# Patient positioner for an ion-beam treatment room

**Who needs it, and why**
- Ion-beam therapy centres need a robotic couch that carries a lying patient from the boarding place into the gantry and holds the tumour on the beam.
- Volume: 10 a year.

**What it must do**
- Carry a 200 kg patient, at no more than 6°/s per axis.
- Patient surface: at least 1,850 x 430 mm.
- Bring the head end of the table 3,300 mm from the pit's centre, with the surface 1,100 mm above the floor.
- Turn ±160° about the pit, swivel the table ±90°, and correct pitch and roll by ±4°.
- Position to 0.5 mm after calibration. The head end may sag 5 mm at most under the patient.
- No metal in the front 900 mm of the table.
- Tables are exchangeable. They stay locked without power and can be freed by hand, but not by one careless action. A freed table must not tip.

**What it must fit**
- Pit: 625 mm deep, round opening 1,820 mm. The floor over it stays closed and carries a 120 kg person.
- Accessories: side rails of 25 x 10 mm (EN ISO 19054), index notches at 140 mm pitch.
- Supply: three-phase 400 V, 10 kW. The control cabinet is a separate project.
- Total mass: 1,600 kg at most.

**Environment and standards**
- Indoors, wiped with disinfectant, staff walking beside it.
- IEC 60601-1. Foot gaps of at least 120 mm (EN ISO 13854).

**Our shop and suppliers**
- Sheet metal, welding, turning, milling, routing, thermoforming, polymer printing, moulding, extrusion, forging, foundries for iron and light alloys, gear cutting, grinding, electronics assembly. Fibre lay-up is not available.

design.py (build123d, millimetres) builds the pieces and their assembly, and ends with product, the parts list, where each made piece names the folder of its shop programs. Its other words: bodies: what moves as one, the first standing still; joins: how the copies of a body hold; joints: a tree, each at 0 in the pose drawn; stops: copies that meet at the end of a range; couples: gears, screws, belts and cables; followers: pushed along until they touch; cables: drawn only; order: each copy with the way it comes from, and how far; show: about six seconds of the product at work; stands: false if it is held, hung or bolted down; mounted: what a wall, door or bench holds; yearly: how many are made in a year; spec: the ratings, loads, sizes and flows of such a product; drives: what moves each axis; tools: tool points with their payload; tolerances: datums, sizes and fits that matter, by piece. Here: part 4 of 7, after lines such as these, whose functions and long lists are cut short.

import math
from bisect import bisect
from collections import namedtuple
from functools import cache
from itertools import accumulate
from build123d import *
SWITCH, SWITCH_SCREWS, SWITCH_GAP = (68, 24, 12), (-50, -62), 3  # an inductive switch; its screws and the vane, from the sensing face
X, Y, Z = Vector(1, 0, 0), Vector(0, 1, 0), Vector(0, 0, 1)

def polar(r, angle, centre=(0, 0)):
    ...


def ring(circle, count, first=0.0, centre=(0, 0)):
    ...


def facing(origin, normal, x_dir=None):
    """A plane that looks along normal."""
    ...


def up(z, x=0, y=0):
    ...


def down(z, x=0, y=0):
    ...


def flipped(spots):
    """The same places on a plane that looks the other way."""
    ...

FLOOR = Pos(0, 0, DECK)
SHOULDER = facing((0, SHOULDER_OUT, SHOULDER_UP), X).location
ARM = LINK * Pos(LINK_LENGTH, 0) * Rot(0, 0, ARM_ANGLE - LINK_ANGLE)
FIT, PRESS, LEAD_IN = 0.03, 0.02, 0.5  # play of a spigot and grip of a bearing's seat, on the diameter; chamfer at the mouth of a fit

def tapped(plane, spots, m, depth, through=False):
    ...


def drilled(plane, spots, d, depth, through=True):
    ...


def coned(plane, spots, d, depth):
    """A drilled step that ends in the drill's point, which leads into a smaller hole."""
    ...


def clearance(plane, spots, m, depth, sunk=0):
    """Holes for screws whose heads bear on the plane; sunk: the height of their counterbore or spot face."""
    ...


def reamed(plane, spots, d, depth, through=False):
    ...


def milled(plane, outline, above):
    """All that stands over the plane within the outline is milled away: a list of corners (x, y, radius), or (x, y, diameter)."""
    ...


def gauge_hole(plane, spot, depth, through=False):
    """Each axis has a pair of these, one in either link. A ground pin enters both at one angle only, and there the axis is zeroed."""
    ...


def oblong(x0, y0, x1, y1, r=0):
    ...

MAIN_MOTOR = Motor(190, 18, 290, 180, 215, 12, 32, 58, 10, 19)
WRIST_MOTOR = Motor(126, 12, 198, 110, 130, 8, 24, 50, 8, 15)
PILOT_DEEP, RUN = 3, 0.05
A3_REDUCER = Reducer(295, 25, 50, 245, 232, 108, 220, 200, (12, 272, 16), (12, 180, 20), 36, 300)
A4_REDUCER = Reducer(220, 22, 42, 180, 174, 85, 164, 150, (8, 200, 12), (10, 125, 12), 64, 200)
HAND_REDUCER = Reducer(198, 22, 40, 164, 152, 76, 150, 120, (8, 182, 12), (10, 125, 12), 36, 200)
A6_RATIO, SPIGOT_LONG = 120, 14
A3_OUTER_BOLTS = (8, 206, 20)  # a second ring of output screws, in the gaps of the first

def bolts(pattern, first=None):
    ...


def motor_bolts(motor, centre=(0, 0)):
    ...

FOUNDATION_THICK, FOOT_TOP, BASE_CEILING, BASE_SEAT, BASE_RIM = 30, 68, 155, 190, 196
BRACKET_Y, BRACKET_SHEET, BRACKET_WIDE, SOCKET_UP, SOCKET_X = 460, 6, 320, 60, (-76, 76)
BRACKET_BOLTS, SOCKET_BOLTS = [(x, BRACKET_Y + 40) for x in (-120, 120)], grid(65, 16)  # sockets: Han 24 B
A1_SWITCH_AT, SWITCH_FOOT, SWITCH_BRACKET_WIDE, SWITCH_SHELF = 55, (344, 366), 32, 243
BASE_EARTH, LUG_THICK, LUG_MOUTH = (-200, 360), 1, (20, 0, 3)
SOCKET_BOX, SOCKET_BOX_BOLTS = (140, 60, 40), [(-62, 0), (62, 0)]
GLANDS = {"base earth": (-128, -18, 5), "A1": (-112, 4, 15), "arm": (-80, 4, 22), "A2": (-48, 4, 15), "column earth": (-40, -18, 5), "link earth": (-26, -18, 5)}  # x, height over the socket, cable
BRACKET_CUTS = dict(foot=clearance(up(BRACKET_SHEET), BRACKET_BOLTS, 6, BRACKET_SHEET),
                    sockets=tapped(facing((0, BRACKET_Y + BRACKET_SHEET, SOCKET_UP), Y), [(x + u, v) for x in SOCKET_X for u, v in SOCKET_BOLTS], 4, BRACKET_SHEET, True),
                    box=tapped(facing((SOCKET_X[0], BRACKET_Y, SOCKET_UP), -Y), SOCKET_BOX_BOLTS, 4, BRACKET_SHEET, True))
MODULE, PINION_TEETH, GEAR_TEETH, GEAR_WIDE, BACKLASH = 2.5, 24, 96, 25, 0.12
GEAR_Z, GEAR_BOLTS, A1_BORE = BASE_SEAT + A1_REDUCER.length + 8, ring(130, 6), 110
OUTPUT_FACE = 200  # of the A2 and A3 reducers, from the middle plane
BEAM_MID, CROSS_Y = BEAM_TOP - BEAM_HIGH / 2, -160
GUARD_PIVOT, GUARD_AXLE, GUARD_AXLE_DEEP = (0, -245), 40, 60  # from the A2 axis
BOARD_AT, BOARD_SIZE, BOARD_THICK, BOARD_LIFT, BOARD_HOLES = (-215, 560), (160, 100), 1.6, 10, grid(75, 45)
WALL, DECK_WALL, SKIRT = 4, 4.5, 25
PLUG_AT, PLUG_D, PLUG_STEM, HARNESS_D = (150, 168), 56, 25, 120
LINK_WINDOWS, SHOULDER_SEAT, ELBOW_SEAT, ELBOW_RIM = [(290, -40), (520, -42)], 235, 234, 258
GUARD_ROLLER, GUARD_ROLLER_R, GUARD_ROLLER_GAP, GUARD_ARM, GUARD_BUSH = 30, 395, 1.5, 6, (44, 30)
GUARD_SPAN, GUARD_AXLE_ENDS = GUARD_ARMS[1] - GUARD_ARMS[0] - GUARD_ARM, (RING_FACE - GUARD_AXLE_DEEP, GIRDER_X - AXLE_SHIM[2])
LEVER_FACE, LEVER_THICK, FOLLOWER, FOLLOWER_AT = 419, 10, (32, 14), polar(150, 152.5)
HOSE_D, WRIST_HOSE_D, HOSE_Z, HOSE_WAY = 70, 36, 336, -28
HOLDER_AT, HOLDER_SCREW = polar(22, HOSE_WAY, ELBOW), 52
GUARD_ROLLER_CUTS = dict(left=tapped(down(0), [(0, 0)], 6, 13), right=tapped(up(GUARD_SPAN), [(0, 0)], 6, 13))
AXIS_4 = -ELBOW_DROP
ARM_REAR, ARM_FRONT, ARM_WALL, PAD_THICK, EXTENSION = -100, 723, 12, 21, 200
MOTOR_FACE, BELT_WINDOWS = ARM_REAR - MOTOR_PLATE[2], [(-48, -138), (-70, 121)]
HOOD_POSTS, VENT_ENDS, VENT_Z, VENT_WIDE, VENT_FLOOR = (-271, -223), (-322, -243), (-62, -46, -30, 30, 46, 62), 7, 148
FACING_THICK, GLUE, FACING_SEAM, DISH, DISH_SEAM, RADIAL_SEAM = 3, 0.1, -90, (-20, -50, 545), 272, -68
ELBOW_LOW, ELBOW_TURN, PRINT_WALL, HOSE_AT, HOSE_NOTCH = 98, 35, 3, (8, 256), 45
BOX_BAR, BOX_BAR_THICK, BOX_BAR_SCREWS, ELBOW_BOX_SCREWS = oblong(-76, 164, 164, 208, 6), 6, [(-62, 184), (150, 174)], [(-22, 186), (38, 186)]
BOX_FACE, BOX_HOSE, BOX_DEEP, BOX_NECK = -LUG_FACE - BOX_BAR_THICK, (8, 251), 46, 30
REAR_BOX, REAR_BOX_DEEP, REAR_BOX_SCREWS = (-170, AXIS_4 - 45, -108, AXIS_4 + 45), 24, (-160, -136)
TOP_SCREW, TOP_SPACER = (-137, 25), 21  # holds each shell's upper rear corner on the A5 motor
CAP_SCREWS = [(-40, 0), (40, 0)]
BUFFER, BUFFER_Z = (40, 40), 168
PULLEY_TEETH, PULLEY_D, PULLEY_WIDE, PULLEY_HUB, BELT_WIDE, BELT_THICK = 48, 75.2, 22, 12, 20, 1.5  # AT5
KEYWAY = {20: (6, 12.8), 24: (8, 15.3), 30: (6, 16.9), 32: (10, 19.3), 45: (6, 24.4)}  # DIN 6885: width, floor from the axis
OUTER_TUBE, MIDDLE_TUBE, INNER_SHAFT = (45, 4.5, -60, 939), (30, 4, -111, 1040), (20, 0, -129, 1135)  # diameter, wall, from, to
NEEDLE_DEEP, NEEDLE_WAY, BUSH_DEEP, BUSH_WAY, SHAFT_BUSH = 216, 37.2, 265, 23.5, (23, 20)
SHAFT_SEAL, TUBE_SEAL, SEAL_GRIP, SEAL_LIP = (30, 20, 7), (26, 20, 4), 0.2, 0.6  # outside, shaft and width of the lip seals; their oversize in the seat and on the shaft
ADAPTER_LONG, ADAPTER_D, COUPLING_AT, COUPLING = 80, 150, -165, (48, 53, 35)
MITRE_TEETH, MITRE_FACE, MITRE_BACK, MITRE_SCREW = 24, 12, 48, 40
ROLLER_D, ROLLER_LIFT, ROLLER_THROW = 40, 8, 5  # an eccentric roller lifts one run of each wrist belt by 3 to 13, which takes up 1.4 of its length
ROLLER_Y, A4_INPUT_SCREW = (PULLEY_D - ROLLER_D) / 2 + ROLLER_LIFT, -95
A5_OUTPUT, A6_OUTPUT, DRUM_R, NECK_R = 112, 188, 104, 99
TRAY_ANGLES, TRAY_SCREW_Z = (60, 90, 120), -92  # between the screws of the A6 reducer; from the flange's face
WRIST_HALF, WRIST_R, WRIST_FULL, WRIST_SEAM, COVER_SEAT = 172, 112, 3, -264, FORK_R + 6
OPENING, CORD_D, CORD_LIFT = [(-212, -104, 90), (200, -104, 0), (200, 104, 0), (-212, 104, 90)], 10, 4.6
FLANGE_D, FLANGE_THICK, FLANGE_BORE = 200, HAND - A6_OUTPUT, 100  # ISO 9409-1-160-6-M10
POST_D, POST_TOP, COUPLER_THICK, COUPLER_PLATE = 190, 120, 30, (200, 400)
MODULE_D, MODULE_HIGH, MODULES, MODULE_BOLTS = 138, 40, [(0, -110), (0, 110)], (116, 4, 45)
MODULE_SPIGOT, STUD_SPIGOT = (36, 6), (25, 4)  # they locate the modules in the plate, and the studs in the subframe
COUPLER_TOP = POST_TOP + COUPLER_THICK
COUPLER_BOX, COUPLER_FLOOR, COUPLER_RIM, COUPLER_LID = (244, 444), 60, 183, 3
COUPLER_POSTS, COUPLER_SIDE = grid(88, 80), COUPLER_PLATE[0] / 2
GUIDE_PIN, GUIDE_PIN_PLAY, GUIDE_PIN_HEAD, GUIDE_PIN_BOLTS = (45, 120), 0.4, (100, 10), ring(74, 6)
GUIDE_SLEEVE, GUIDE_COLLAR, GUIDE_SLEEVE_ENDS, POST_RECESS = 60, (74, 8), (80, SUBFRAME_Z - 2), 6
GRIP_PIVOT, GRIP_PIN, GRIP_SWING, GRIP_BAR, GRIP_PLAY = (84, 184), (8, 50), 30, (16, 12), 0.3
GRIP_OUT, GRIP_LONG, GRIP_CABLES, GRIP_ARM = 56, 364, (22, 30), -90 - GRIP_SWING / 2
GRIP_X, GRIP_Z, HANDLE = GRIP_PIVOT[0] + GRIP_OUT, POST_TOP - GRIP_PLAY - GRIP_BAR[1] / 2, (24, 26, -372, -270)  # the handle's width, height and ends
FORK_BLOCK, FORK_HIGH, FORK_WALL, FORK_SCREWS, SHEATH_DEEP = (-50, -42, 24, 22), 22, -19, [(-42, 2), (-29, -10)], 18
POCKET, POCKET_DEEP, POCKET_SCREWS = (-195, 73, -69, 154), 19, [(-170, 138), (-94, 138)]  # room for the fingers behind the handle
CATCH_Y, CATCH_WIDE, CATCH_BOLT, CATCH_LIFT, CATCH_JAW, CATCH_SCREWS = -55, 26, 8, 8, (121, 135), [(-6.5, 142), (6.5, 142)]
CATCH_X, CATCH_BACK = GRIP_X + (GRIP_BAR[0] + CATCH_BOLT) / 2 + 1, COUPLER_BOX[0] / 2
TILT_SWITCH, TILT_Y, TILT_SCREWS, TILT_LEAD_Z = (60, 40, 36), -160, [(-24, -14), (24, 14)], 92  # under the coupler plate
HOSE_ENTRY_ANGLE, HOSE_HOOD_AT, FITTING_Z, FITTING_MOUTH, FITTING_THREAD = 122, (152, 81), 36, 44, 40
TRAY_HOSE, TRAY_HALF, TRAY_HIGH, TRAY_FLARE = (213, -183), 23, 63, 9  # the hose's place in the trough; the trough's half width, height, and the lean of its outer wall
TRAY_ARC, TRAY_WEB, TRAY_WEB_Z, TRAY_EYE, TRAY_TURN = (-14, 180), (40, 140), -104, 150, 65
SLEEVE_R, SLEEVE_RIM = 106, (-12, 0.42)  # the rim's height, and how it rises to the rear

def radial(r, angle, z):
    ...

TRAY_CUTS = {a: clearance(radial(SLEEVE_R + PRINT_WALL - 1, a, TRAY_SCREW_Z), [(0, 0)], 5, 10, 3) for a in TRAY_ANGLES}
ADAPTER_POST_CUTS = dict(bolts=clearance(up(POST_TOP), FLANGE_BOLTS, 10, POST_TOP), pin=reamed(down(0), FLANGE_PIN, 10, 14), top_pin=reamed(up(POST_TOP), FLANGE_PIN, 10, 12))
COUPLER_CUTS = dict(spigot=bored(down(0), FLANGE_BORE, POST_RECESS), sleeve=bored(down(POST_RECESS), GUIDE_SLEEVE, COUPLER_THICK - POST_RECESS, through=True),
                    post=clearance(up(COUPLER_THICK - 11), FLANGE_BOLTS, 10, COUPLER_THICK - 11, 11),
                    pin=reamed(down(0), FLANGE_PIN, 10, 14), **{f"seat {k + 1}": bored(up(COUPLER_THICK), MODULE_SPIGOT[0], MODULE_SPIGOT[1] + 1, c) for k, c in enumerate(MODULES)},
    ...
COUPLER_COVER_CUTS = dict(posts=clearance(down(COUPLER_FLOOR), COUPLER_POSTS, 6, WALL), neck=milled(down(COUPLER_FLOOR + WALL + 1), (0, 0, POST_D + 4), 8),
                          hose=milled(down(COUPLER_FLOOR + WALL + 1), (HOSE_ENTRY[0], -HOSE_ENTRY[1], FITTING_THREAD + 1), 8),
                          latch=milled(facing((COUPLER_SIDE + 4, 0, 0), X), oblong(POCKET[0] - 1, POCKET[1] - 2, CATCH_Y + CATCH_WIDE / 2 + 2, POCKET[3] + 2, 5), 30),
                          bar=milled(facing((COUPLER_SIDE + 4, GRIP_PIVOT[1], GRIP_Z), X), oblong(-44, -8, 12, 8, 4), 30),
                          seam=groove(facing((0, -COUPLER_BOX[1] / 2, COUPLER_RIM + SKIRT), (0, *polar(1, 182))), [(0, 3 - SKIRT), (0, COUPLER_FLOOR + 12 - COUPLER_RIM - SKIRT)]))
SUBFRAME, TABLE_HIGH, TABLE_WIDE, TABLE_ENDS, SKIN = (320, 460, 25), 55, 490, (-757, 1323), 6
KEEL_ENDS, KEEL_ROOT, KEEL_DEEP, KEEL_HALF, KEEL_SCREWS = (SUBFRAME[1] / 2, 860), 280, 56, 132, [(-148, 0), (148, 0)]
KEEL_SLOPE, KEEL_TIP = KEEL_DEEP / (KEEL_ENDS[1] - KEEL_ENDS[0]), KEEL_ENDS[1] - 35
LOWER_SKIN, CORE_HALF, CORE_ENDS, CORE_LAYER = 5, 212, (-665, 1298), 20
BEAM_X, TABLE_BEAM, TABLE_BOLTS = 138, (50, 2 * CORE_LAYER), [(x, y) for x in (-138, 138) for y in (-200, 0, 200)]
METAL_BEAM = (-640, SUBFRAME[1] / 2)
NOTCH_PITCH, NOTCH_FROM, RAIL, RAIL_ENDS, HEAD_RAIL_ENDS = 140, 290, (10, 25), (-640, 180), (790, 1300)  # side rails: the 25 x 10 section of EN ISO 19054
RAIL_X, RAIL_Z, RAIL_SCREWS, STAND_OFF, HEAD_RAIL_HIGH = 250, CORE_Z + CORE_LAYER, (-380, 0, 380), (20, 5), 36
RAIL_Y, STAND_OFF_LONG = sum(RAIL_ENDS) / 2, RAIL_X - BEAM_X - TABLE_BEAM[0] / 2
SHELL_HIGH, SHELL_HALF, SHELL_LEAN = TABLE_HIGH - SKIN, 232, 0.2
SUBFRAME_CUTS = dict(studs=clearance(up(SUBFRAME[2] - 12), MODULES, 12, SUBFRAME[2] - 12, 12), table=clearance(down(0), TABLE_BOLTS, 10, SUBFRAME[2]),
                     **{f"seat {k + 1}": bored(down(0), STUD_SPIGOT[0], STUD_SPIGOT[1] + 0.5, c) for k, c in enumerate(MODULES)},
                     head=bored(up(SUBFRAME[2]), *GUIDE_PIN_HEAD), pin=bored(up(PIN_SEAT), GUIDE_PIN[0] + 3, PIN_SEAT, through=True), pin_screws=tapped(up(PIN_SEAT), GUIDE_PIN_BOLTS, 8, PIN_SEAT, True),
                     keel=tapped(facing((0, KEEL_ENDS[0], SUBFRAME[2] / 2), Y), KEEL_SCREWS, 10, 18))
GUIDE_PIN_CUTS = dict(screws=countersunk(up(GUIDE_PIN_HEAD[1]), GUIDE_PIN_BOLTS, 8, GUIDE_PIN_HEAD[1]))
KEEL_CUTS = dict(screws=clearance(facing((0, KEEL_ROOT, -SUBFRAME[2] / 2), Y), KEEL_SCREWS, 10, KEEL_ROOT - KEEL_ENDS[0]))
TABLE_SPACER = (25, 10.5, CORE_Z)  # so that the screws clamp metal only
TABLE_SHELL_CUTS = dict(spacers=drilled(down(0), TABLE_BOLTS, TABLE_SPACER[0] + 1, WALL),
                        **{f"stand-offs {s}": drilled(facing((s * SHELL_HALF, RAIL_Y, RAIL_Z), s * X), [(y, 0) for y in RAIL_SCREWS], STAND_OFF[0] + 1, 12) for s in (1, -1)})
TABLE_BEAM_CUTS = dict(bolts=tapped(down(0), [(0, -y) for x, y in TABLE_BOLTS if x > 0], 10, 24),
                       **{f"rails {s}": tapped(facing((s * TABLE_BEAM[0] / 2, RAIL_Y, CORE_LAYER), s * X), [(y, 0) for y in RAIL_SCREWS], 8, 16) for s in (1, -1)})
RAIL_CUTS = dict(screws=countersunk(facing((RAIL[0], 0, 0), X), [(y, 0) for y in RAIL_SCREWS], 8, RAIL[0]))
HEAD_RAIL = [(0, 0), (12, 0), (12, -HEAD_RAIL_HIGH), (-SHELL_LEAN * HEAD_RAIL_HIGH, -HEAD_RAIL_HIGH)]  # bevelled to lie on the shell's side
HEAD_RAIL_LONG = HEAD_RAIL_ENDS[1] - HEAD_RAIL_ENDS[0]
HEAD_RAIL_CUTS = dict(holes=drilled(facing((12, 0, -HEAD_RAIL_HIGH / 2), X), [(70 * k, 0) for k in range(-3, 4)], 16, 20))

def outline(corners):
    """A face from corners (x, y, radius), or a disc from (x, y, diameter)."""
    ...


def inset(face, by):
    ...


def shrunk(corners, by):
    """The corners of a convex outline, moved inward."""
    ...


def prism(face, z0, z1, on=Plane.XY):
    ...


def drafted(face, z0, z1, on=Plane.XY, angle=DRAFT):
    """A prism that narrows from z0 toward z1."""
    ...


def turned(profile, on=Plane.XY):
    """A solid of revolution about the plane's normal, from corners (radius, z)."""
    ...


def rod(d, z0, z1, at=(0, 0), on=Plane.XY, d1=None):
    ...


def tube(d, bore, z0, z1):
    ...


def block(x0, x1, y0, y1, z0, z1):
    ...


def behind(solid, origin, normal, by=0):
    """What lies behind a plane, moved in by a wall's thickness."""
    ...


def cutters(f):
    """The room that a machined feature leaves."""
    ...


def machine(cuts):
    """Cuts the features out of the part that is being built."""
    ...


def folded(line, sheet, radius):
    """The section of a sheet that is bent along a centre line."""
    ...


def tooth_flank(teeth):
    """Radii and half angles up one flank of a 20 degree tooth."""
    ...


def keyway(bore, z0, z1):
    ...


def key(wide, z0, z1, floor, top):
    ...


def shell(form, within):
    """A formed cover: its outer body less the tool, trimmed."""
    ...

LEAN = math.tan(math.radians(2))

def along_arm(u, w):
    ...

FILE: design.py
def adapter_post_profile():
    r, spigot = POST_D / 2, (FLANGE_BORE - FIT) / 2
    return [(40, -5), (spigot - LEAD_IN, -5), (spigot, -4.5), (spigot, 0), (r - 1, 0), (r, 1), (r, POST_TOP - 1), (r - 1, POST_TOP), (spigot, POST_TOP),
            (spigot, POST_TOP + 4.5), (spigot - LEAD_IN, POST_TOP + 5), (40, POST_TOP + 5)]


def make_adapter_post():
    with BuildPart() as post:
        add(turned(adapter_post_profile()))
        machine(ADAPTER_POST_CUTS)
    return post.part


def trough(w):
    """The section of the tray's trough, w inside its outer skin."""
    (r, z), half = TRAY_HOSE, TRAY_HALF
    floor, past = z - half, z - half + TRAY_HIGH + 10
    corners = [(r - half, past, 0), (r - half, floor, half - 1), (r + half, floor, half - 1), (r + half + TRAY_FLARE, past, 0)]
    return outline(shrunk(corners, w)) & outline(oblong(0, floor - 10, 300, floor + TRAY_HIGH))


def round_tool(side, start, end):
    return Solid.revolve(Plane.XZ * side.face(), end - start, Axis.Z).rotate(Axis.Z, start)


def make_hose_tray():
    """Stays with the swing body while the coupler turns in its sleeve; the hose rolls off it in a loop. Lies turned, so that it fits the printer's room."""
    t, r, lip, top = PRINT_WALL, SLEEVE_R, FLANGE_D / 2 + 1.5, COUPLER_FLOOR - 4
    wall, rim = TRAY_HOSE[0] - TRAY_HALF, TRAY_HOSE[1] - TRAY_HALF + TRAY_HIGH
    web = [(r, 0), (r, TRAY_WEB_Z - 5), (wall + 1, rim - 7), (wall + 1, rim - 1), (r + t, TRAY_WEB_Z), (r + t, 0)]
    eye = facing((*polar(TRAY_HOSE[0], TRAY_EYE), TRAY_HOSE[1]), (*polar(1, TRAY_EYE + 90), 0), Z)  # grips the hose where its loop begins
    solid = behind(turned([(r, -70), (r + t, -70), (r + t, top), (lip, top), (lip, top - t), (r, top - t)]), (0, 0, SLEEVE_RIM[0]), (0, -SLEEVE_RIM[1], -1))
    solid = solid.fuse(round_tool(outline(web), *TRAY_WEB), round_tool(trough(0) - trough(t), TRAY_WEB[0], TRAY_ARC[1]), rod(WRIST_HOSE_D + 8, -8, 8, on=eye),
                       *(rod(16, 0, r + 1 - NECK_R, on=radial(NECK_R, a, TRAY_SCREW_Z)) for a in TRAY_ANGLES))
    solid = solid.cut(rod(WRIST_HOSE_D, -9, 9, on=eye), *(room for f in TRAY_CUTS.values() for room in cutters(f)))
    with BuildPart() as tray:
        add(solid.rotate(Axis.Z, -TRAY_TURN))
    return tray.part


def make_tray_wing():
    """The right end of the trough, with a lap that is glued under the tray; the whole is too wide for the printer"""
    t, seam = PRINT_WALL, TRAY_WEB[0]
    lap = (trough(-t) - trough(0)) & outline(oblong(TRAY_HOSE[0] - 4, -300, 300, 0))
    with BuildPart() as wing:
        add(round_tool(trough(0) - trough(t), TRAY_ARC[0], seam))
        add(round_tool(lap, seam - 4, seam + 8))
    return wing.part


def make_coupler_plate():
    with BuildPart() as plate:
        Box(*COUPLER_PLATE, COUPLER_THICK, align=(Align.CENTER, Align.CENTER, Align.MIN))
        machine(COUPLER_CUTS)
    return plate.part


def tub(corners, rim, floor, edge, w, angle=2):
    """A drawn tray from its rim's outline to a flat floor with a rounded edge."""
    floor -= math.copysign(w, floor - rim)
    solid = drafted(inset(outline(corners), w), rim, floor, angle=angle)
    return solid.fillet(edge - w, [e for e in solid.edges() if abs(e.center().Z - floor) < 1e-3])


COUPLER_EDGE = oblong(-COUPLER_BOX[0] / 2, -COUPLER_BOX[1] / 2, COUPLER_BOX[0] / 2, COUPLER_BOX[1] / 2, 26)


@cache
def coupler_form(w):
    return tub(COUPLER_EDGE, COUPLER_RIM + SKIRT, COUPLER_FLOOR, 10, w)


def make_coupler_cover():
    with BuildPart() as cover:
        add(shell(coupler_form, block(-300, 300, -300, 300, 0, COUPLER_RIM)))
        machine(COUPLER_COVER_CUTS)
    return cover.part


def make_coupler_lid():
    with BuildPart() as lid:
        with BuildSketch():
            add(outline(COUPLER_EDGE))
            with Locations(MODULES):
                Circle(MODULE_D / 2 + 1, mode=Mode.SUBTRACT)
            Circle(GUIDE_SLEEVE / 2 + 1, mode=Mode.SUBTRACT)
        extrude(amount=COUPLER_LID)
    return lid.part


def guide_pin_profile():
    (d, long), (head, thick) = GUIDE_PIN, GUIDE_PIN_HEAD
    r, rim = (d - GUIDE_PIN_PLAY) / 2, (head - 3 * FIT) / 2
    return [(0, -long), (r - 4, -long), (r, 8 - long), (r, -1), (r + 1, 0), (rim - 1, 0), (rim, 1), (rim, thick - LEAD_IN), (rim - LEAD_IN, thick), (0, thick)]


def make_guide_pin():
    with BuildPart() as pin:
        add(turned(guide_pin_profile()))
        machine(GUIDE_PIN_CUTS)
    return pin.part


def guide_sleeve_profile():
    (low, high), (collar, thick), under = GUIDE_SLEEVE_ENDS, GUIDE_COLLAR, POST_TOP + POST_RECESS
    bore, seat, free = GUIDE_PIN[0] / 2, GUIDE_SLEEVE / 2 + 1.5 * PRESS, GUIDE_SLEEVE / 2 - LEAD_IN
    return [(bore + 1, low), (free, low), (free, under - thick), (collar / 2, under - thick), (collar / 2, under), (seat, under), (seat, COUPLER_TOP), (free, COUPLER_TOP + 2),
            (free, high), (bore + 2, high), (bore, high - 3), (bore, low + 1)]


def make_guide_sleeve():
    with BuildPart() as part:
        add(turned(guide_sleeve_profile()))
    return part.part


GRIP_ARM_SIDE = facing((*polar(6, GRIP_ARM - 90), GRIP_BAR[1] / 2), (*polar(1, GRIP_ARM - 90), 0), (*polar(1, GRIP_ARM), 0))
GRIP_BAR_CUTS = dict(pivot=reamed(up(GRIP_BAR[1]), [(0, 0)], GRIP_PIN[0] + FIT, GRIP_BAR[1], True), cables=drilled(GRIP_ARM_SIDE, [(r, 0) for r in GRIP_CABLES], 2.5, 12))
FORK_BACK, FORK_GAP = facing((FORK_BLOCK[0], 0, GRIP_Z - POST_TOP), -X), GRIP_BAR[1] + 2 * GRIP_PLAY
SHEATHS = [(1.5 - r, 0) for r in GRIP_CABLES]
GRIP_FORK_CUTS = dict(way=milled(up(-FORK_GAP), [(45, GRIP_BAR[0] / 2, 0), (13, GRIP_BAR[0] / 2, 0), (6, 14, 5), (FORK_WALL, 14, 5), (FORK_WALL, -60, 0), (45, -60, 0)], FORK_GAP + 1),
                      screws=clearance(down(-FORK_HIGH), flipped(FORK_SCREWS), 6, FORK_HIGH), pivot=drilled(up(-FORK_GAP), [(0, 0)], GRIP_PIN[0] + 0.1, FORK_HIGH - FORK_GAP),
                      sheaths=coned(FORK_BACK, SHEATHS, 5.5, SHEATH_DEEP), wires=drilled(FORK_BACK, SHEATHS, 3.5, FORK_WALL - FORK_BLOCK[0]))
POCKET_CUTS = dict(screws=clearance(up(PRINT_WALL), POCKET_SCREWS, 5, PRINT_WALL))
CATCH_CUTS = dict(screws=clearance(facing((CATCH_BACK, 0, 0), X), CATCH_SCREWS, 6, CATCH_BACK - COUPLER_SIDE), bolt=tapped(up(CATCH_JAW[1]), [(CATCH_X, 0)], 16, CATCH_JAW[1] - CATCH_JAW[0], True),
                  step=milled(up(CATCH_JAW[1]), oblong(CATCH_BACK, -40, CATCH_BACK + 70, 40), 30),
                  slot=milled(facing((GRIP_X - GRIP_BAR[0] / 2, 0, 0), X), oblong(-30, 2 * GRIP_Z - CATCH_JAW[0], 30, CATCH_JAW[0], 7), 40))


def make_grip_fork():
    """Bears the lower end of the bar's pin and the sheaths of both cables; its wall ends the stroke."""
    with BuildPart() as fork:
        extrude(outline(oblong(*FORK_BLOCK)), FORK_HIGH, dir=-Z)
        machine(GRIP_FORK_CUTS)
    return fork.part


def make_grip_bar():
    (wide, thick), arm = GRIP_BAR, GRIP_CABLES[1] + 5
    with BuildPart() as bar:
        with BuildSketch():
            add(folded([(0, 0), (GRIP_OUT, -GRIP_OUT * math.tan(math.radians(GRIP_SWING))), (GRIP_OUT, -GRIP_LONG)], wide, 2 * wide))
            Circle(10)
            with Locations(polar(arm / 2, GRIP_ARM)):
                RectangleRounded(arm, 12, 2, rotation=GRIP_ARM)
        extrude(amount=thick)
        machine(GRIP_BAR_CUTS)
    return bar.part


def make_release_grip():
    wide, high, rear, front = HANDLE
    x, z = (size / 2 + 2 * GLUE for size in GRIP_BAR)
    with BuildPart() as grip:
        add(block(-wide / 2, wide / 2, rear, front, -high / 2, high / 2))
        fillet(grip.edges(), 5)
        add(block(-x, x, -GRIP_LONG, front, -z, z), mode=Mode.SUBTRACT)
    return grip.part


def make_grip_pocket():
    edge = outline(oblong(*POCKET, 4))
    with BuildPart() as pocket:
        extrude(edge, POCKET_DEEP, dir=Z)
        add(prism(inset(edge, PRINT_WALL), PRINT_WALL, POCKET_DEEP), mode=Mode.SUBTRACT)
        machine(POCKET_CUTS)
    return pocket.part


def catch_outline():
    (low, high), front = POCKET[1::2], CATCH_X + CATCH_WIDE / 2
    return [(COUPLER_SIDE, low, 0), (CATCH_BACK, low, 4), (front, 100, 6), (front, high, 0), (COUPLER_SIDE, high, 0)]


def make_catch_block():
    """The bar rests on the floor of its slot."""
    with BuildPart() as part:
        add(prism(outline(catch_outline()), -CATCH_WIDE / 2, CATCH_WIDE / 2, Plane.XZ))
        machine(CATCH_CUTS)
    return part.part


HOSE_HOOD = Plane((COUPLER_BOX[0] / 2 - (COUPLER_RIM + SKIRT - HOSE_HOOD_AT[1]) * LEAN, *HOSE_HOOD_AT), Y, (1, 0, -LEAN))


def make_hose_hood():
    """The cowl on the coupler's side, over the end of the hose's loop."""
    half, high, out, t = 30, 23, 52, 4
    with BuildPart() as cowl:
        add(prism(outline([(-high, 0, 0), (high, 0, 0), (high, out - 20, 36), (-high, out, 0)]), -half, half, Plane.YZ))
        offset(amount=-t, openings=[cowl.faces().sort_by(axis)[0] for axis in (Axis.Y, Axis.Z)])
    return cowl.part


def make_table_subframe():
    with BuildPart() as plate:
        Box(*SUBFRAME, align=(Align.CENTER, Align.CENTER, Align.MIN))
        machine(SUBFRAME_CUTS)
    return plate.part


@cache
def table_form(w):
    solid = block(-300, 300, TABLE_ENDS[0] - 100, TABLE_ENDS[1] + 100, w, SHELL_HIGH + 2 * SKIRT)
    for origin, normal in (((SHELL_HALF, 0), (1, 0, -SHELL_LEAN)), ((-SHELL_HALF, 0), (-1, 0, -SHELL_LEAN)), ((0, TABLE_ENDS[0] + 4), (0, -1, -1.6)), ((0, TABLE_ENDS[1] - 4), (0, 1, -SHELL_LEAN))):
        solid = behind(solid, (*origin, SHELL_HIGH), normal, w)
    return solid.fillet(12 - w, [e for e in solid.edges() if e.center().Z < SHELL_HIGH + SKIRT])


def make_table_shell():
    with BuildPart() as part:
        add(shell(table_form, block(-300, 300, -900, 1500, -1, SHELL_HIGH - GLUE)))
        machine(TABLE_SHELL_CUTS)
    return part.part


def make_table_beam():
    with BuildPart() as part:
        add(block(-TABLE_BEAM[0] / 2, TABLE_BEAM[0] / 2, *METAL_BEAM, 0, TABLE_BEAM[1]))
        machine(TABLE_BEAM_CUTS)
    return part.part


def make_lower_skin():
    with BuildPart() as skin:
        with BuildSketch():
            add(outline(oblong(-CORE_HALF, CORE_ENDS[0], CORE_HALF, CORE_ENDS[1], 10)))
            with Locations(TABLE_BOLTS):
                Circle(TABLE_SPACER[0] / 2 + 0.5, mode=Mode.SUBTRACT)
        extrude(amount=LOWER_SKIN)
    return skin.part


def make_table_core():
    """One of two layers of rigid structural foam: full width ahead of the beams, and a tongue between them."""
    tongue, step = BEAM_X - TABLE_BEAM[0] / 2 - 1, METAL_BEAM[1] + 1
    half = [(tongue, METAL_BEAM[0], 0), (tongue, step, 0), (CORE_HALF, step, 0), (CORE_HALF, CORE_ENDS[1], 10)]
    with BuildPart() as core:
        extrude(outline(half + [(-x, y, r) for x, y, r in half[::-1]]), CORE_LAYER, dir=Z)
    return core.part


def keel_side(rear, front):
    return [(rear, 0), (front, 0), *((y, (y - KEEL_ENDS[1]) * KEEL_SLOPE) for y in (front, rear))]


def make_keel_block():
    """Leads the thrust of the keel's skin into the subframe."""
    with BuildPart() as part:
        add(prism(outline(keel_side(KEEL_ENDS[0], KEEL_ROOT)), -SUBFRAME[0] / 2, SUBFRAME[0] / 2, Plane.YZ))
        machine(KEEL_CUTS)
    return part.part


def make_keel_core():
    with BuildPart() as core:
        add(prism(outline(keel_side(KEEL_ROOT, KEEL_TIP)), SKIN - KEEL_HALF, KEEL_HALF - SKIN, Plane.YZ))
    return core.part


def make_keel_web():
    with BuildPart() as web:
        extrude(outline(keel_side(KEEL_ROOT, KEEL_TIP)), SKIN, dir=Z)
    return web.part


def make_keel_skin():
    with BuildPart() as skin:
        Box(2 * KEEL_HALF, KEEL_ENDS[1] - KEEL_ENDS[0], SKIN, align=(Align.CENTER, Align.MIN, Align.MAX))
    return skin.part


def make_table_skin():
    with BuildPart() as skin:
        with BuildSketch():
            add(outline(oblong(-TABLE_WIDE / 2, TABLE_ENDS[0], TABLE_WIDE / 2, TABLE_ENDS[1], 14)))
            with Locations([(s * TABLE_WIDE / 2, NOTCH_FROM + NOTCH_PITCH * k) for s in (-1, 1) for k in range(8)]):
                Circle(7, mode=Mode.SUBTRACT)
        extrude(amount=SKIN)
    return skin.part


def make_side_rail():
    with BuildPart() as rail:
        Box(RAIL[0], RAIL_ENDS[1] - RAIL_ENDS[0], RAIL[1], align=(Align.MIN, Align.CENTER, Align.CENTER))
        machine(RAIL_CUTS)
    return rail.part

def make_rail_stand_off():
    d, wall = STAND_OFF
    with BuildPart() as post:
        add(tube(d, d - 2 * wall, 0, STAND_OFF_LONG))
    return post.part


def make_head_rail():
    with BuildPart() as rail:
        add(prism(outline(HEAD_RAIL), -HEAD_RAIL_LONG / 2, HEAD_RAIL_LONG / 2, Plane.XZ))
        machine(HEAD_RAIL_CUTS)
    return rail.part


# ---------------------------------------------------------------- bought parts
CAP_HEAD = {3: (5.5, 2.5), 4: (7, 3), 5: (8.5, 4), 6: (10, 5), 8: (13, 6), 10: (16, 8), 12: (18, 10), 16: (24, 14)}  # diameter, key


def hexagon(flats, z0, z1):
    return prism(outline(ring(flats / math.cos(math.pi / 6), 6)), z0, z1)


@cache
def screw(standard, m, long):
    r, shank = m / 2, [(0, -long), (m / 2 - 0.1 * min(m, 6), -long), (m / 2, 0.1 * min(m, 6) - long)]
    with BuildPart() as part:
        if standard == "ISO4762":
            head, flats = CAP_HEAD[m]
            add(turned([*shank, (r, 0), (head / 2, 0), (head / 2, 0.9 * m), (0.45 * head, m), (0, m)]))
            add(hexagon(flats, 0.45 * m, m), mode=Mode.SUBTRACT)
        elif standard == "ISO7380":
            head = {4: 7.6, 5: 9.5, 6: 10.5}[m] / 2
            add(turned([*shank, (r, 0), (head, 0), (head, 0.08 * m), (0.85 * head, 0.3 * m), (0.42 * head, 0.55 * m), (0, 0.55 * m)]))
            add(hexagon(CAP_HEAD[m - 1][1], 0.2 * m, m), mode=Mode.SUBTRACT)
        elif standard == "ISO10642":
            add(turned([*shank, (r, -0.62 * m), (1.12 * m, 0), (0, 0)]))
            add(hexagon({5: 3, 8: 5, 10: 6}[m], -0.44 * m, 0), mode=Mode.SUBTRACT)
        elif standard == "ISO4017":
            add([turned([*shank, (r, 0), (0, 0)]), hexagon(1.5 * m, 0, 0.625 * m)])
        else:
            add(turned([*shank, (r, 0), (0, 0)]))
            add(hexagon(m / 2, -0.39 * long, 0), mode=Mode.SUBTRACT)
    return part.part


def nut(m, flats, high):
    with BuildPart() as part:
        add(hexagon(flats, 0, high))
        add(turned([(m / 2, 0), (flats / 2, 0), (flats / 2 + 1, 0.8), (flats / 2 + 1, high - 0.8), (flats / 2, high), (m / 2, high)]), mode=Mode.INTERSECT)
    return part.part


def dowel(d, long):
    with BuildPart() as pin:
        Cylinder(d / 2, long, align=(Align.CENTER, Align.CENTER, Align.MIN))
        chamfer(pin.edges().filter_by(GeomType.CIRCLE), d / 10)
    return pin.part


def diamond_pin(d, long):
    """Its lower half is a press fit; its upper half is relieved along x, and locates across x only."""
    with BuildPart() as pin:
        add([dowel(d, long), rod(d + PRESS, d / 10, long / 2)])
        add([prism(outline([(s * 0.1 * d, d / 2), (s * 0.4 * d, 0), (s * 0.1 * d, -d / 2), (s * d, -d / 2), (s * d, d / 2)]), long / 2, long) for s in (-1, 1)], mode=Mode.SUBTRACT)
    return pin.part


def sleeve(d, bore, wide):
    """A washer, a seal, or a ring of a bearing without its balls or needles"""
    with BuildPart() as part:
        add(tube(d, bore, 0, wide))
    return part.part


def lip_seal(d, shaft, wide):
    return sleeve(d + SEAL_GRIP, shaft - SEAL_LIP, wide)


def shaft_bush():
    """Both ends have a lead-in, outside and in."""
    r, bore, long = SHAFT_BUSH[0] / 2 + PRESS, (INNER_SHAFT[0] + RUN) / 2, SHAFT_BUSH[1]
    end = [(bore, 1), (bore + LEAD_IN, 0), (r - 0.3, 0), (r, 1)]
    with BuildPart() as bush:
        add(turned(end + [(x, long - z) for x, z in end[::-1]]))
    return bush.part


def spacer_cuts(m, long):
    return dict(screw=tapped(up(long), [(0, 0)], m, min(2.5 * m, long - 2.5)))


def spacer(m, long):
    """A hexagon spacer: a stud below, a thread above."""
    with BuildPart() as part:
        add([hexagon({3: 5.5, 6: 10}[m], 0, long), rod(m, -5 * m / 3, 0)])
        machine(spacer_cuts(m, long))
    return part.part


def parallel_key(wide, long, floor, high):
    with BuildPart() as part:
        add(key(wide, -long / 2, long / 2, floor, floor + high))
    return part.part


def motor_cuts(motor):
    cuts = dict(flange=clearance(down(-motor.flange), motor_bolts(motor), motor.screw, motor.flange))
    if motor is not WRIST_MOTOR:
        return dict(cuts, rear=tapped(down(-motor.length), [(y, x) for x, y in CAP_SCREWS], 6, 14))
    places = [(0, u - ARM_REAR + ADAPTER_LONG) for u in HOOD_POSTS]
    cuts.update(top=tapped(facing((0, motor.side / 2, 0), Y), [(s * TOP_SCREW[1], MOTOR_FACE - TOP_SCREW[0]) for s in (-1, 1)], 6, 12))
    return dict(cuts, left=tapped(facing((motor.side / 2, 0, 0), X), places, 6, 12), right=tapped(facing((-motor.side / 2, 0, 0), -X, -Y), places, 6, 12))


def motor_plugs(motor):
    """Mouths of the power and the resolver plug, which look toward the shaft's end."""
    return [Vector(motor.side / 2 + 15, y, -motor.flange - 80) for y in (20, -20)]


def rotor_body(motor, gap=0.0):
    r, core = motor.shaft / 2 + 4 + gap, motor.side / 4 + gap
    return turned([(0, PILOT_DEEP), (r, PILOT_DEEP), (r, gap - 30), (core, gap - 30), (core, 40 - motor.length - gap), (0, 40 - motor.length - gap)])


def motor_case(motor):
    half, inner = motor.side / 2, motor.circle / 8 ** 0.5 - 1.2 * motor.screw
    corner = [(half, inner), (inner, inner), (inner, half)]
    cross = [(c * x - s * y, s * x + c * y, 3) for c, s in ((1, 0), (0, 1), (-1, 0), (0, -1)) for x, y in corner]
    with BuildPart() as case:
        extrude(outline(oblong(-half, -half, half, half, motor.side / 9)), motor.flange, dir=-Z)
        extrude(outline(cross), motor.length - motor.side // 5, dir=-Z)
        add(rod(0.6 * motor.side, -motor.length, -motor.flange))  # resolver housing
        add(rod(motor.pilot - FIT, 0, PILOT_DEEP - 0.5))
        for p in motor_plugs(motor):
            add([rod(24, p.Z - 44, p.Z, (p.X, p.Y)), block(half - 1, p.X, p.Y - 11, p.Y + 11, p.Z - 43, p.Z - 21)])
        add(rotor_body(motor, RUN), mode=Mode.SUBTRACT)
        machine(motor_cuts(motor))
    return case.part


def motor_rotor(motor):
    r = motor.shaft / 2
    with BuildPart() as rotor:
        add([rotor_body(motor), turned([(0, 0), (r, 0), (r, motor.reach - 1), (r - 1, motor.reach), (0, motor.reach)])])
        add(key(motor.key, 14, motor.reach - 3, r - 4, motor.key_top))
    return rotor.part


def reducer_core(unit, gap=0.0):
    """The output flange and its carrier, which the case holds between two bearings."""
    disc, rear = -2 * unit.output_bolts[0] - 8, 10 - unit.length
    r, core = (unit.output - FIT) / 2 + gap, unit.core / 2 + gap
    return turned([(0, 0), (r - LEAD_IN, 0), (r, -LEAD_IN), (r, disc - gap), (core, disc - gap), (core, rear + gap), (core + 5, rear + gap), (core + 5, -unit.length), (0, -unit.length)])


def reducer_case(unit, first=None, gauge=None):
    collar, flange, spigot, foot = unit.output / 2 + 7, unit.flange / 2, (unit.spigot - FIT) / 2, -unit.far - SPIGOT_LONG
    with BuildPart() as case:
        add(turned([(0, -13), (collar, -13), (collar, -unit.near), (flange - 1, -unit.near), (flange, -unit.near - 1), (flange, -unit.far), (spigot, -unit.far),
                    (spigot, foot + 1), (spigot - 1, foot), (unit.body / 2, foot), (unit.body / 2, -unit.length), (0, -unit.length)]))
        add(reducer_core(unit, RUN), mode=Mode.SUBTRACT)
        machine(dict(bolts=case_holes(unit, first)))
        if gauge:
            machine(dict(gauge=gauge_hole(up(-unit.near), gauge, unit.far - unit.near)))
    return case.part


def case_holes(unit, first=None):
    return clearance(up(-unit.near), bolts(unit.case_bolts, first), unit.case_bolts[0], unit.far - unit.near)


def output_cuts(unit):
    m, spots = unit.output_bolts[0], bolts(unit.output_bolts)
    if unit is A4_REDUCER:
        return dict(bolts=clearance(down(5 - unit.length), spots, m, unit.length - 5, 5)._replace(head=17))
    cuts = dict(bolts=tapped(up(0), spots, m, 1.5 * m + 7))
    return dict(cuts, outer=tapped(up(0), bolts(A3_OUTER_BOLTS, 0), 8, 19)) if unit is A3_REDUCER else cuts


def input_body(unit, rear, gap=0.0):
    r = unit.input / 2 + gap
    return turned([(0, gap - 22), (r, gap - 22), (r, gap - 44), (r + 5, gap - 44), (r + 5, -56 - gap), (r, -56 - gap), (r, rear), (0, rear)])


def reducer_output(unit, bore):
    with BuildPart() as output:
        add(reducer_core(unit))
        if unit is A4_REDUCER:
            add(rod(100 - FIT, 0, 3.9))
        add([input_body(unit, -400, RUN), rod(bore, -30, 10)], mode=Mode.SUBTRACT)
        machine(output_cuts(unit))
    return output.part


A1_INPUT_CUTS = dict(gear=tapped(down(BASE_SEAT - GEAR_Z), GEAR_BOLTS, 8, 18))
A4_INPUT_CUTS = dict(screw=tapped(facing((A4_REDUCER.input / 2, 0, A4_INPUT_SCREW), X), [(0, 0)], 6, 10, True))
HAND_INPUT_CUTS = dict(screw=tapped(facing((0, HAND_REDUCER.input / 2, -83), Y), [(0, 0)], 6, 8.5, True))


def hollow_input(unit, rear, bore, cuts):
    with BuildPart() as shaft:
        add(input_body(unit, rear))
        add(rod(bore, rear, 0), mode=Mode.SUBTRACT)
        if bore in KEYWAY:
            add(keyway(bore, rear, 0), mode=Mode.SUBTRACT)
        machine(cuts)
    return shaft.part


def socket_input(unit, motor_face):
    """An input shaft that takes the motor's keyed shaft."""
    mouth, floor = motor_face + PILOT_DEEP + 1, motor_face + MAIN_MOTOR.reach + 2
    with BuildPart() as shaft:
        add([input_body(unit, mouth), rod(50, mouth, floor + 12)])
        add([rod(MAIN_MOTOR.shaft, mouth, floor), keyway(MAIN_MOTOR.shaft, mouth, floor)], mode=Mode.SUBTRACT)
    return shaft.part


MITRE_HUB = 48
MITRE_CUTS = dict(screw=tapped(facing((MITRE_HUB / 2, 0, MITRE_SCREW), X), [(0, 0)], 6, 14, True))


def mitre_gear(bore):
    """A straight bevel gear with the apex of its cones at the origin."""
    pitch, slant = MODULE * MITRE_TEETH / 2, 0.5 ** 0.5
    toe, r = 1 - MITRE_FACE * slant / pitch, bore / 2
    tip = (pitch + MODULE * slant, pitch - MODULE * slant)
    rise = [(d * slant / (2 * pitch - d * slant), 180 / MITRE_TEETH - math.degrees(a) / slant) for d, a in tooth_flank(MITRE_TEETH / slant)]
    rise.append((rise[-1][0] + 0.05, rise[-1][1]))
    gap = Solid.make_loft([Wire.make_polygon([(*polar(z * k, side * a), z) for side in (1, -1) for k, a in rise[::side]]) for z in (15, 38)], True)
    with BuildPart() as gear:
        add(turned([(r, 24), (toe * 2 * pitch - 24, 24), (toe * tip[0], toe * tip[1]), tip, (2 * pitch - 34, 34), (MITRE_HUB / 2, 34), (MITRE_HUB / 2, MITRE_BACK - 2),
                    (r + 3.5, MITRE_BACK - 2), (r + 3.5, MITRE_BACK), (r, MITRE_BACK)]))
        add([gap.rotate(Axis.Z, (k + 0.5) * 360 / MITRE_TEETH) for k in range(MITRE_TEETH)], mode=Mode.SUBTRACT)
        if bore in KEYWAY:
            add(keyway(bore, 20, MITRE_BACK), mode=Mode.SUBTRACT)
        machine(MITRE_CUTS)
    return gear.part


def wrapped(wheels, by):
    """The face inside a band that lies round wheels (centre, radius), which are listed anticlockwise."""
    normals = [math.degrees(math.atan2(b[1] - a[1], b[0] - a[0]) - math.acos((r - s) / math.dist(a, b))) for (a, r), (b, s) in zip(wheels, wheels[1:] + wheels[:1])]
    arcs = [Edge.make_three_point_arc(*(polar(r + by, start + (end - start) % 360 * share, centre) for share in (0, 0.5, 1)))
            for (centre, r), start, end in zip(wheels, normals[-1:] + normals[:-1], normals)]
    return Face(Wire([e for a, b in zip(arcs, arcs[1:] + arcs[:1]) for e in (a, Edge.make_line(a @ 1, b @ 0))]))


def belt(span, roller=False):
    """Round two pulleys, the first at the origin and the second on +x; its teeth lie in theirs and are left off"""
    wheels = [((0, 0), PULLEY_D / 2), ((span, 0), PULLEY_D / 2), *[((span / 2, ROLLER_Y), ROLLER_D / 2)] * roller]
    with BuildPart() as part:
        with BuildSketch(Plane.XY.offset(PULLEY_HUB + (PULLEY_WIDE - BELT_WIDE) / 2)):
            add(wrapped(wheels, BELT_THICK))
            add(wrapped(wheels, 0), mode=Mode.SUBTRACT)
        extrude(amount=BELT_WIDE)
    return part.part


ROLLER_CUTS = dict(screw=clearance(up(22), [(ROLLER_THROW, 0)], 8, 22, 10))


def tension_roller():
    """Its shell turns on its own bearing, and is drawn in one with the eccentric hub"""
    with BuildPart() as roller:
        add([rod(28, 0, 10), rod(ROLLER_D, 10, 10 + PULLEY_WIDE)])
        machine(ROLLER_CUTS)
    return roller.part


COLLAR_CUTS = dict(screw=tapped(facing((22.5, 0, 9), X), [(0, 0)], 8, 8, True))


def set_collar():
    with BuildPart() as part:
        add(turned([(15, 0), (18.5, 0), (18.5, 1), (22.5, 1), (22.5, 16), (15, 16)]))
        machine(COLLAR_CUTS)
    return part.part


GUARD_COLLAR = (63, GUARD_AXLE, 18)
GUARD_COLLAR_CUTS = dict(screw=tapped(facing((GUARD_COLLAR[0] / 2, 0, GUARD_COLLAR[2] / 2), X), [(0, 0)], 10, 12.5, True))


def guard_collar():
    with BuildPart() as part:
        add(sleeve(*GUARD_COLLAR))
        machine(GUARD_COLLAR_CUTS)
    return part.part


def guard_roller():
    """Its shell turns on its own bearings, and is drawn in one with the spindle"""
    with BuildPart() as roller:
        add([rod(12, 0, GUARD_SPAN), rod(GUARD_ROLLER, 2, GUARD_SPAN - 2)])
        machine(GUARD_ROLLER_CUTS)
    return roller.part


def cam_follower():
    """Its ring turns on its own needles, and is drawn in one with the stud"""
    d, wide = FOLLOWER
    with BuildPart() as roller:
        add([rod(12, -LEVER_THICK, 0), rod(21, 0, 1), rod(d, 1, 1 + wide)])
        add(hexagon(6, -LEVER_THICK, 5 - LEVER_THICK), mode=Mode.SUBTRACT)
    return roller.part


SWITCH_CUTS = dict(screws=clearance(up(SWITCH[2] - 4), [(s, 0) for s in SWITCH_SCREWS], 4, SWITCH[2] - 4, 4))


TILT_CUTS = dict(screws=clearance(up(6), TILT_SCREWS, 4, 6, TILT_SWITCH[2]))


def tilt_switch():
    with BuildPart() as switch:
        Box(*TILT_SWITCH, align=(Align.CENTER, Align.CENTER, Align.MIN))
        machine(TILT_CUTS)
    return switch.part


def range_switch():
    long, wide, high = SWITCH
    with BuildPart() as switch:
        Box(long, wide, high, align=(Align.MAX, Align.CENTER, Align.MIN))
        machine(SWITCH_CUTS)
    return switch.part


def on_wrist(along, z):
    """Where a cord lies on the wrist cover: along is x behind the A5 axis, and degrees round the nose before it."""
    r = (WRIST_R + CORD_LIFT) * (1 - abs(z / (WRIST_HALF + CORD_LIFT)) ** WRIST_FULL) ** (1 / WRIST_FULL)
    return Vector(along, r, z) if along <= 0 else Vector(*polar(r, 90 - along), z)


def cord(points):
    path, side, rings = Edge.make_spline(points), X + Y + Z, []
    for k in range(49):
        way = path % (k / 48)
        side = (side - way * side.dot(way)).normalized()
        rings.append(Wire.make_circle(CORD_D / 2, Plane(path @ (k / 48), side, way)))
    with BuildPart() as part:
        add(Solid.make_loft(rings))
    return part.part


def wrist_cord(half):
    return cord([on_wrist(along, z) for along, z in half + [(along, -z) for along, z in half[-2::-1]]])


def edge_cord():
    (rear, _, r), half = OPENING[0], OPENING[2][1]
    line = [(along, half + CORD_D / 2) for along in (89, 75, 60, 45, 30, 15, 0, -30, -60, -90)]
    return wrist_cord(line + [polar(r + CORD_D / 2, a, (rear + r, half - r)) for a in range(90, 180, 15)] + [(rear - CORD_D / 2, 0)])


def sleeve_cord():
    spots = [polar(SLEEVE_R + PRINT_WALL + CORD_LIFT, a) for a in range(TRAY_WEB[1] + 4, TRAY_WEB[0] + 357, 12)]
    return cord([(x, y, SLEEVE_RIM[0] + 3 - y * SLEEVE_RIM[1]) for x, y in spots])


def end_cap(d):
    r = d / 2
    with BuildPart() as cap:
        add(turned([(0, 0), (r + 0.1, 0), (r + 0.1, -6), (r - 0.5, -7), (r - 2.5, -7), (r - 2.5, -2), (0, -2)]))
    return cap.part


def push_rivet():
    with BuildPart() as rivet:
        add(turned([(0, 1.8), (3, 1.6), (4.5, 0.4), (4.5, 0), (2.52, 0), (2.52, -7), (2, -8), (0, -8)]))
    return rivet.part


def blanking_plug():
    r = PLUG_STEM / 2
    with BuildPart() as plug:
        add(turned([(0, 2.5), (PLUG_D / 2 - 3, 2), (PLUG_D / 2, 0), (r + 0.2, 0), (r + 0.2, -8), (r - 1, -10), (r - 3, -10), (r - 3, 0), (0, 0)]))
    return plug.part


def buffer():
    with BuildPart() as part:
        add(turned([(0, -14), (4, -14), (4, 0), (BUFFER[0] / 2, 0), (BUFFER[0] / 2, BUFFER[1], 4), (0, BUFFER[1])]))
    return part.part


SOCKET_CUTS = dict(screws=clearance(up(4), SOCKET_BOLTS, 4, 4))


def socket():
    with BuildPart() as part:
        extrude(outline(oblong(-70, -21.5, 70, 21.5, 4)), 4, dir=Z)
        extrude(outline(oblong(-60, -21.5, 60, 21.5, 4)), 28, dir=Z)
        add(prism(outline(oblong(-55.5, -18, 55.5, 18, 2)), 10, 28), mode=Mode.SUBTRACT)
        add(prism(outline(oblong(-52, -16, 52, 16, 2)), -18, 24))
        machine(SOCKET_CUTS)
    return part.part


SOCKET_BOX_CUTS = dict(screws=clearance(up(SOCKET_BOX[2]), SOCKET_BOX_BOLTS, 4, SOCKET_BOX[2]))


def socket_box():
    """Shuts in the terminals of the motor socket. Each cable leaves through a gland that grips it."""
    wide, high, deep = SOCKET_BOX
    with BuildPart() as box:
        extrude(outline(oblong(-wide / 2, -high / 2, wide / 2, high / 2, 6)), deep, dir=Z)
        extrude(outline(oblong(3 - wide / 2, 3 - high / 2, wide / 2 - 3, high / 2 - 3, 3)), deep - 3, dir=Z, mode=Mode.SUBTRACT)
        add([rod(12, 0, deep, p) for p in SOCKET_BOX_BOLTS])
        for x, z, d in GLANDS.values():
            add(hexagon(d + 7, deep, deep + 12).moved(Pos(x - SOCKET_X[0], z)))
            add(rod(d, deep - 4, deep + 13, (x - SOCKET_X[0], z)), mode=Mode.SUBTRACT)
        machine(SOCKET_BOX_CUTS)
    return box.part


def clinch_nut():
    with BuildPart() as nut:
        add(turned([(2, -0.9), (2.7, -0.9), (2.7, 0), (3.95, 0), (3.95, 2), (2, 2)]))
    return nut.part


def earth_lug():
    x, _, z = LUG_MOUTH
    with BuildPart() as lug:
        add([rod(10, 0, LUG_THICK), block(0, x - 8, -3, 3, 0, LUG_THICK), rod(5.6, x - 10, x, (0, z), Plane.YZ)])
        add(rod(5.3, -1, 2), mode=Mode.SUBTRACT)
    return lug.part


HOLDER_CUTS = dict(screws=clearance(up(8), [(-HOLDER_SCREW, 0), (HOLDER_SCREW, 0)], 6, 8))


def hose_holder():
    """A split ring on a foot, whose ribs grip the hose's grooves; drawn closed and smooth"""
    high, r = HOSE_Z - ELBOW_SEAT, HOSE_D / 2 + 8
    with BuildPart() as holder:
        add([block(-HOLDER_SCREW - 10, HOLDER_SCREW + 10, -10, 10, 0, 8), block(-r, r, -10, 10, 0, high), rod(2 * r, -10, 10, (0, high), Plane.XZ)])
        add(rod(HOSE_D + 0.6, -11, 11, (0, high), Plane.XZ), mode=Mode.SUBTRACT)
        machine(HOLDER_CUTS)
    return holder.part


CLIP_HIGH, CLIP_CUTS = 27, dict(screw=clearance(up(4), [(0, 0)], 6, 4, 10))


def hose_clip():
    with BuildPart() as clip:
        add([rod(13, 0, 3), rod(18, 3, 10), rod(WRIST_HOSE_D + 7, -9, 9, (0, CLIP_HIGH), Plane.YZ)])
        add([rod(WRIST_HOSE_D + 0.6, -10, 10, (0, CLIP_HIGH), Plane.YZ), block(-10, 10, -14, 14, CLIP_HIGH, 60)], mode=Mode.SUBTRACT)
        machine(CLIP_CUTS)
    return clip.part


FITTING_LONG = WALL + 8


def hose_fitting():
    """An elbow whose ribs grip the hose's grooves. Its flange lies on z = 0, and its thread points down through the cover; the ribs are left off"""
    knee, d = COUPLER_FLOOR - FITTING_Z, WRIST_HOSE_D + 8
    with BuildPart() as fitting:
        add([rod(FITTING_THREAD, -FITTING_LONG, 0), hexagon(50, 0, 6), rod(d, 0, knee + d / 2 + 1), rod(d - 1, 0, FITTING_MOUTH, (0, knee), Plane.YZ)])
        add([rod(33, -FITTING_LONG, knee + 19), rod(WRIST_HOSE_D + 0.6, 10, FITTING_MOUTH, (0, knee), Plane.YZ)], mode=Mode.SUBTRACT)
    return fitting.part


FITTING_NUT_CUTS = dict(thread=tapped(up(6), [(0, 0)], FITTING_THREAD, 6, True))


def fitting_nut():
    with BuildPart() as nut:
        add(hexagon(50, 0, 6))
        machine(FITTING_NUT_CUTS)
    return nut.part


ELBOW_BOX_CUTS = dict(screws=clearance(down(BOX_FACE - 15), flipped(ELBOW_BOX_SCREWS), 5, 15, BOX_DEEP))
REAR_BOX_CUTS = dict(screws=clearance(down(-ADAPTER_D / 2 - 15), [(u, -AXIS_4) for u in REAR_BOX_SCREWS], 5, 15, REAR_BOX_DEEP))


def elbow_box():
    (u, w), r = BOX_HOSE, HOSE_D / 2 + 5
    with BuildPart() as box:
        add([block(u - r, u + r, 172, w, BOX_FACE - BOX_DEEP, BOX_FACE), rod(2 * r, BOX_FACE - BOX_NECK, 20, BOX_HOSE)])
        add(rod(HOSE_D + 0.6, -5, 21, BOX_HOSE), mode=Mode.SUBTRACT)
        machine(ELBOW_BOX_CUTS)
    return box.part


def rear_box():
    with BuildPart() as box:
        add(prism(outline(oblong(*REAR_BOX, 4)), -ADAPTER_D / 2 - REAR_BOX_DEEP, -ADAPTER_D / 2))
        machine(REAR_BOX_CUTS)
    return box.part


MODULE_CUTS = dict(screws=clearance(up(MODULE_HIGH - 10), ring(*MODULE_BOLTS), 8, MODULE_HIGH - 10, 10))
STUD_CUTS = dict(screw=tapped(up(MODULE_HIGH + STUD_SPIGOT[1]), [(0, 0)], 12, 21))


def stud_body(gap=0.0):
    top = MODULE_HIGH
    return turned([(0, top), (20 + gap, top), (20 + gap, top - 8), (13 + gap, top - 14), (18 + gap, top - 20), (18 + gap, top - 26 - gap), (0, top - 26 - gap)])


def clamping_module():
    r, (spigot, deep) = MODULE_D / 2, MODULE_SPIGOT
    with BuildPart() as module:
        add(turned([(0, 0), (r, 0), (r, MODULE_HIGH - 1), (r - 1, MODULE_HIGH), (0, MODULE_HIGH)]))
        add(rod(spigot - FIT, -deep, 0))
        add(stud_body(), mode=Mode.SUBTRACT)
        machine(MODULE_CUTS)
    return module.part


def pull_stud(relief=0.0):
    """relief: a sword stud is flattened toward the other stud, and locates across that line only."""
    with BuildPart() as stud:
        add([stud_body(), rod(STUD_SPIGOT[0] - FIT, MODULE_HIGH, MODULE_HIGH + STUD_SPIGOT[1])])
        if relief:
            add(block(-30, 30, relief - 20, 20 - relief, 0, 60), mode=Mode.INTERSECT)
        machine(STUD_CUTS)
    return stud.part


CATCH_BARREL, CATCH_ROOM = 32, (10, 24)  # from the jaw's underside: the top of the barrel, and the room of the bolt's collar and spring


def catch_barrel():
    thread, bore = CATCH_JAW[1] - CATCH_JAW[0], CATCH_BOLT + RUN
    with BuildPart() as barrel:
        add([rod(16, 0, CATCH_BARREL), hexagon(19, thread, thread + 8)])
        add([rod(bore, 0, CATCH_BARREL), rod(bore + 3, *CATCH_ROOM)], mode=Mode.SUBTRACT)
    return barrel.part


def catch_bolt():
    """Its nose is bevelled on the outside, so that the returning bar lifts it."""
    r, nose = CATCH_BOLT / 2, -CATCH_LIFT
    with BuildPart() as bolt:
        add([rod(CATCH_BOLT, nose, CATCH_BARREL), rod(CATCH_BOLT + 3, CATCH_ROOM[0], CATCH_ROOM[1] - CATCH_LIFT)])
        add(turned([(0, 0), (7, 0), (7, 6), (11, 10), (11, 15, 3), (0, 15)], up(CATCH_BARREL)))
        add(prism(outline([(1 - r, nose), (r + 1, nose), (r + 1, nose + 2 * r)]), -r - 1, r + 1, Plane.XZ), mode=Mode.SUBTRACT)
    return bolt.part


# ---------------------------------------------------------------- places
def forward(u, w=AXIS_4):
    """On the arm, looking toward the wrist, with x to the left."""
    return ARM * Plane((u, w, 0), -Z, X).location


def backward(u, w=AXIS_4):
    return ARM * Plane((u, w, 0), -Z, -X).location


def beam_at(x, y, turn):
    return Pos(x, y, BEAM_MID) * Rot(0, 0, turn)


WORLD, LEFT, HALF_TOOTH = Pos(), Rot(180, 0, 0), Rot(0, 0, 180 / MITRE_TEETH)
FOUNDATION_TOP, BOARD, HAT_AT = Pos(0, 0, FOUNDATION_THICK), FLOOR * Pos(*BOARD_AT, BOARD_LIFT), FLOOR * Pos(*BOARD_AT)
SOCKETS = [FOUNDATION_TOP * BRACKET_CUTS["sockets"].plane.location * Pos(x, 0) for x in SOCKET_X]
SWITCH_BRACKET = FOUNDATION_TOP * Rot(0, 0, A1_SWITCH_AT - 90)
A1_UNIT, A2_UNIT, A3_UNIT = down(BASE_SEAT).location, SHOULDER * Pos(0, 0, OUTPUT_FACE), ARM * Pos(0, 0, OUTPUT_FACE)
EXTENSION_AT = ARM * along_arm(ARM_FRONT, AXIS_4).location
A4_UNIT = EXTENSION_AT * Pos(0, 0, EXTENSION + A4_REDUCER.far)
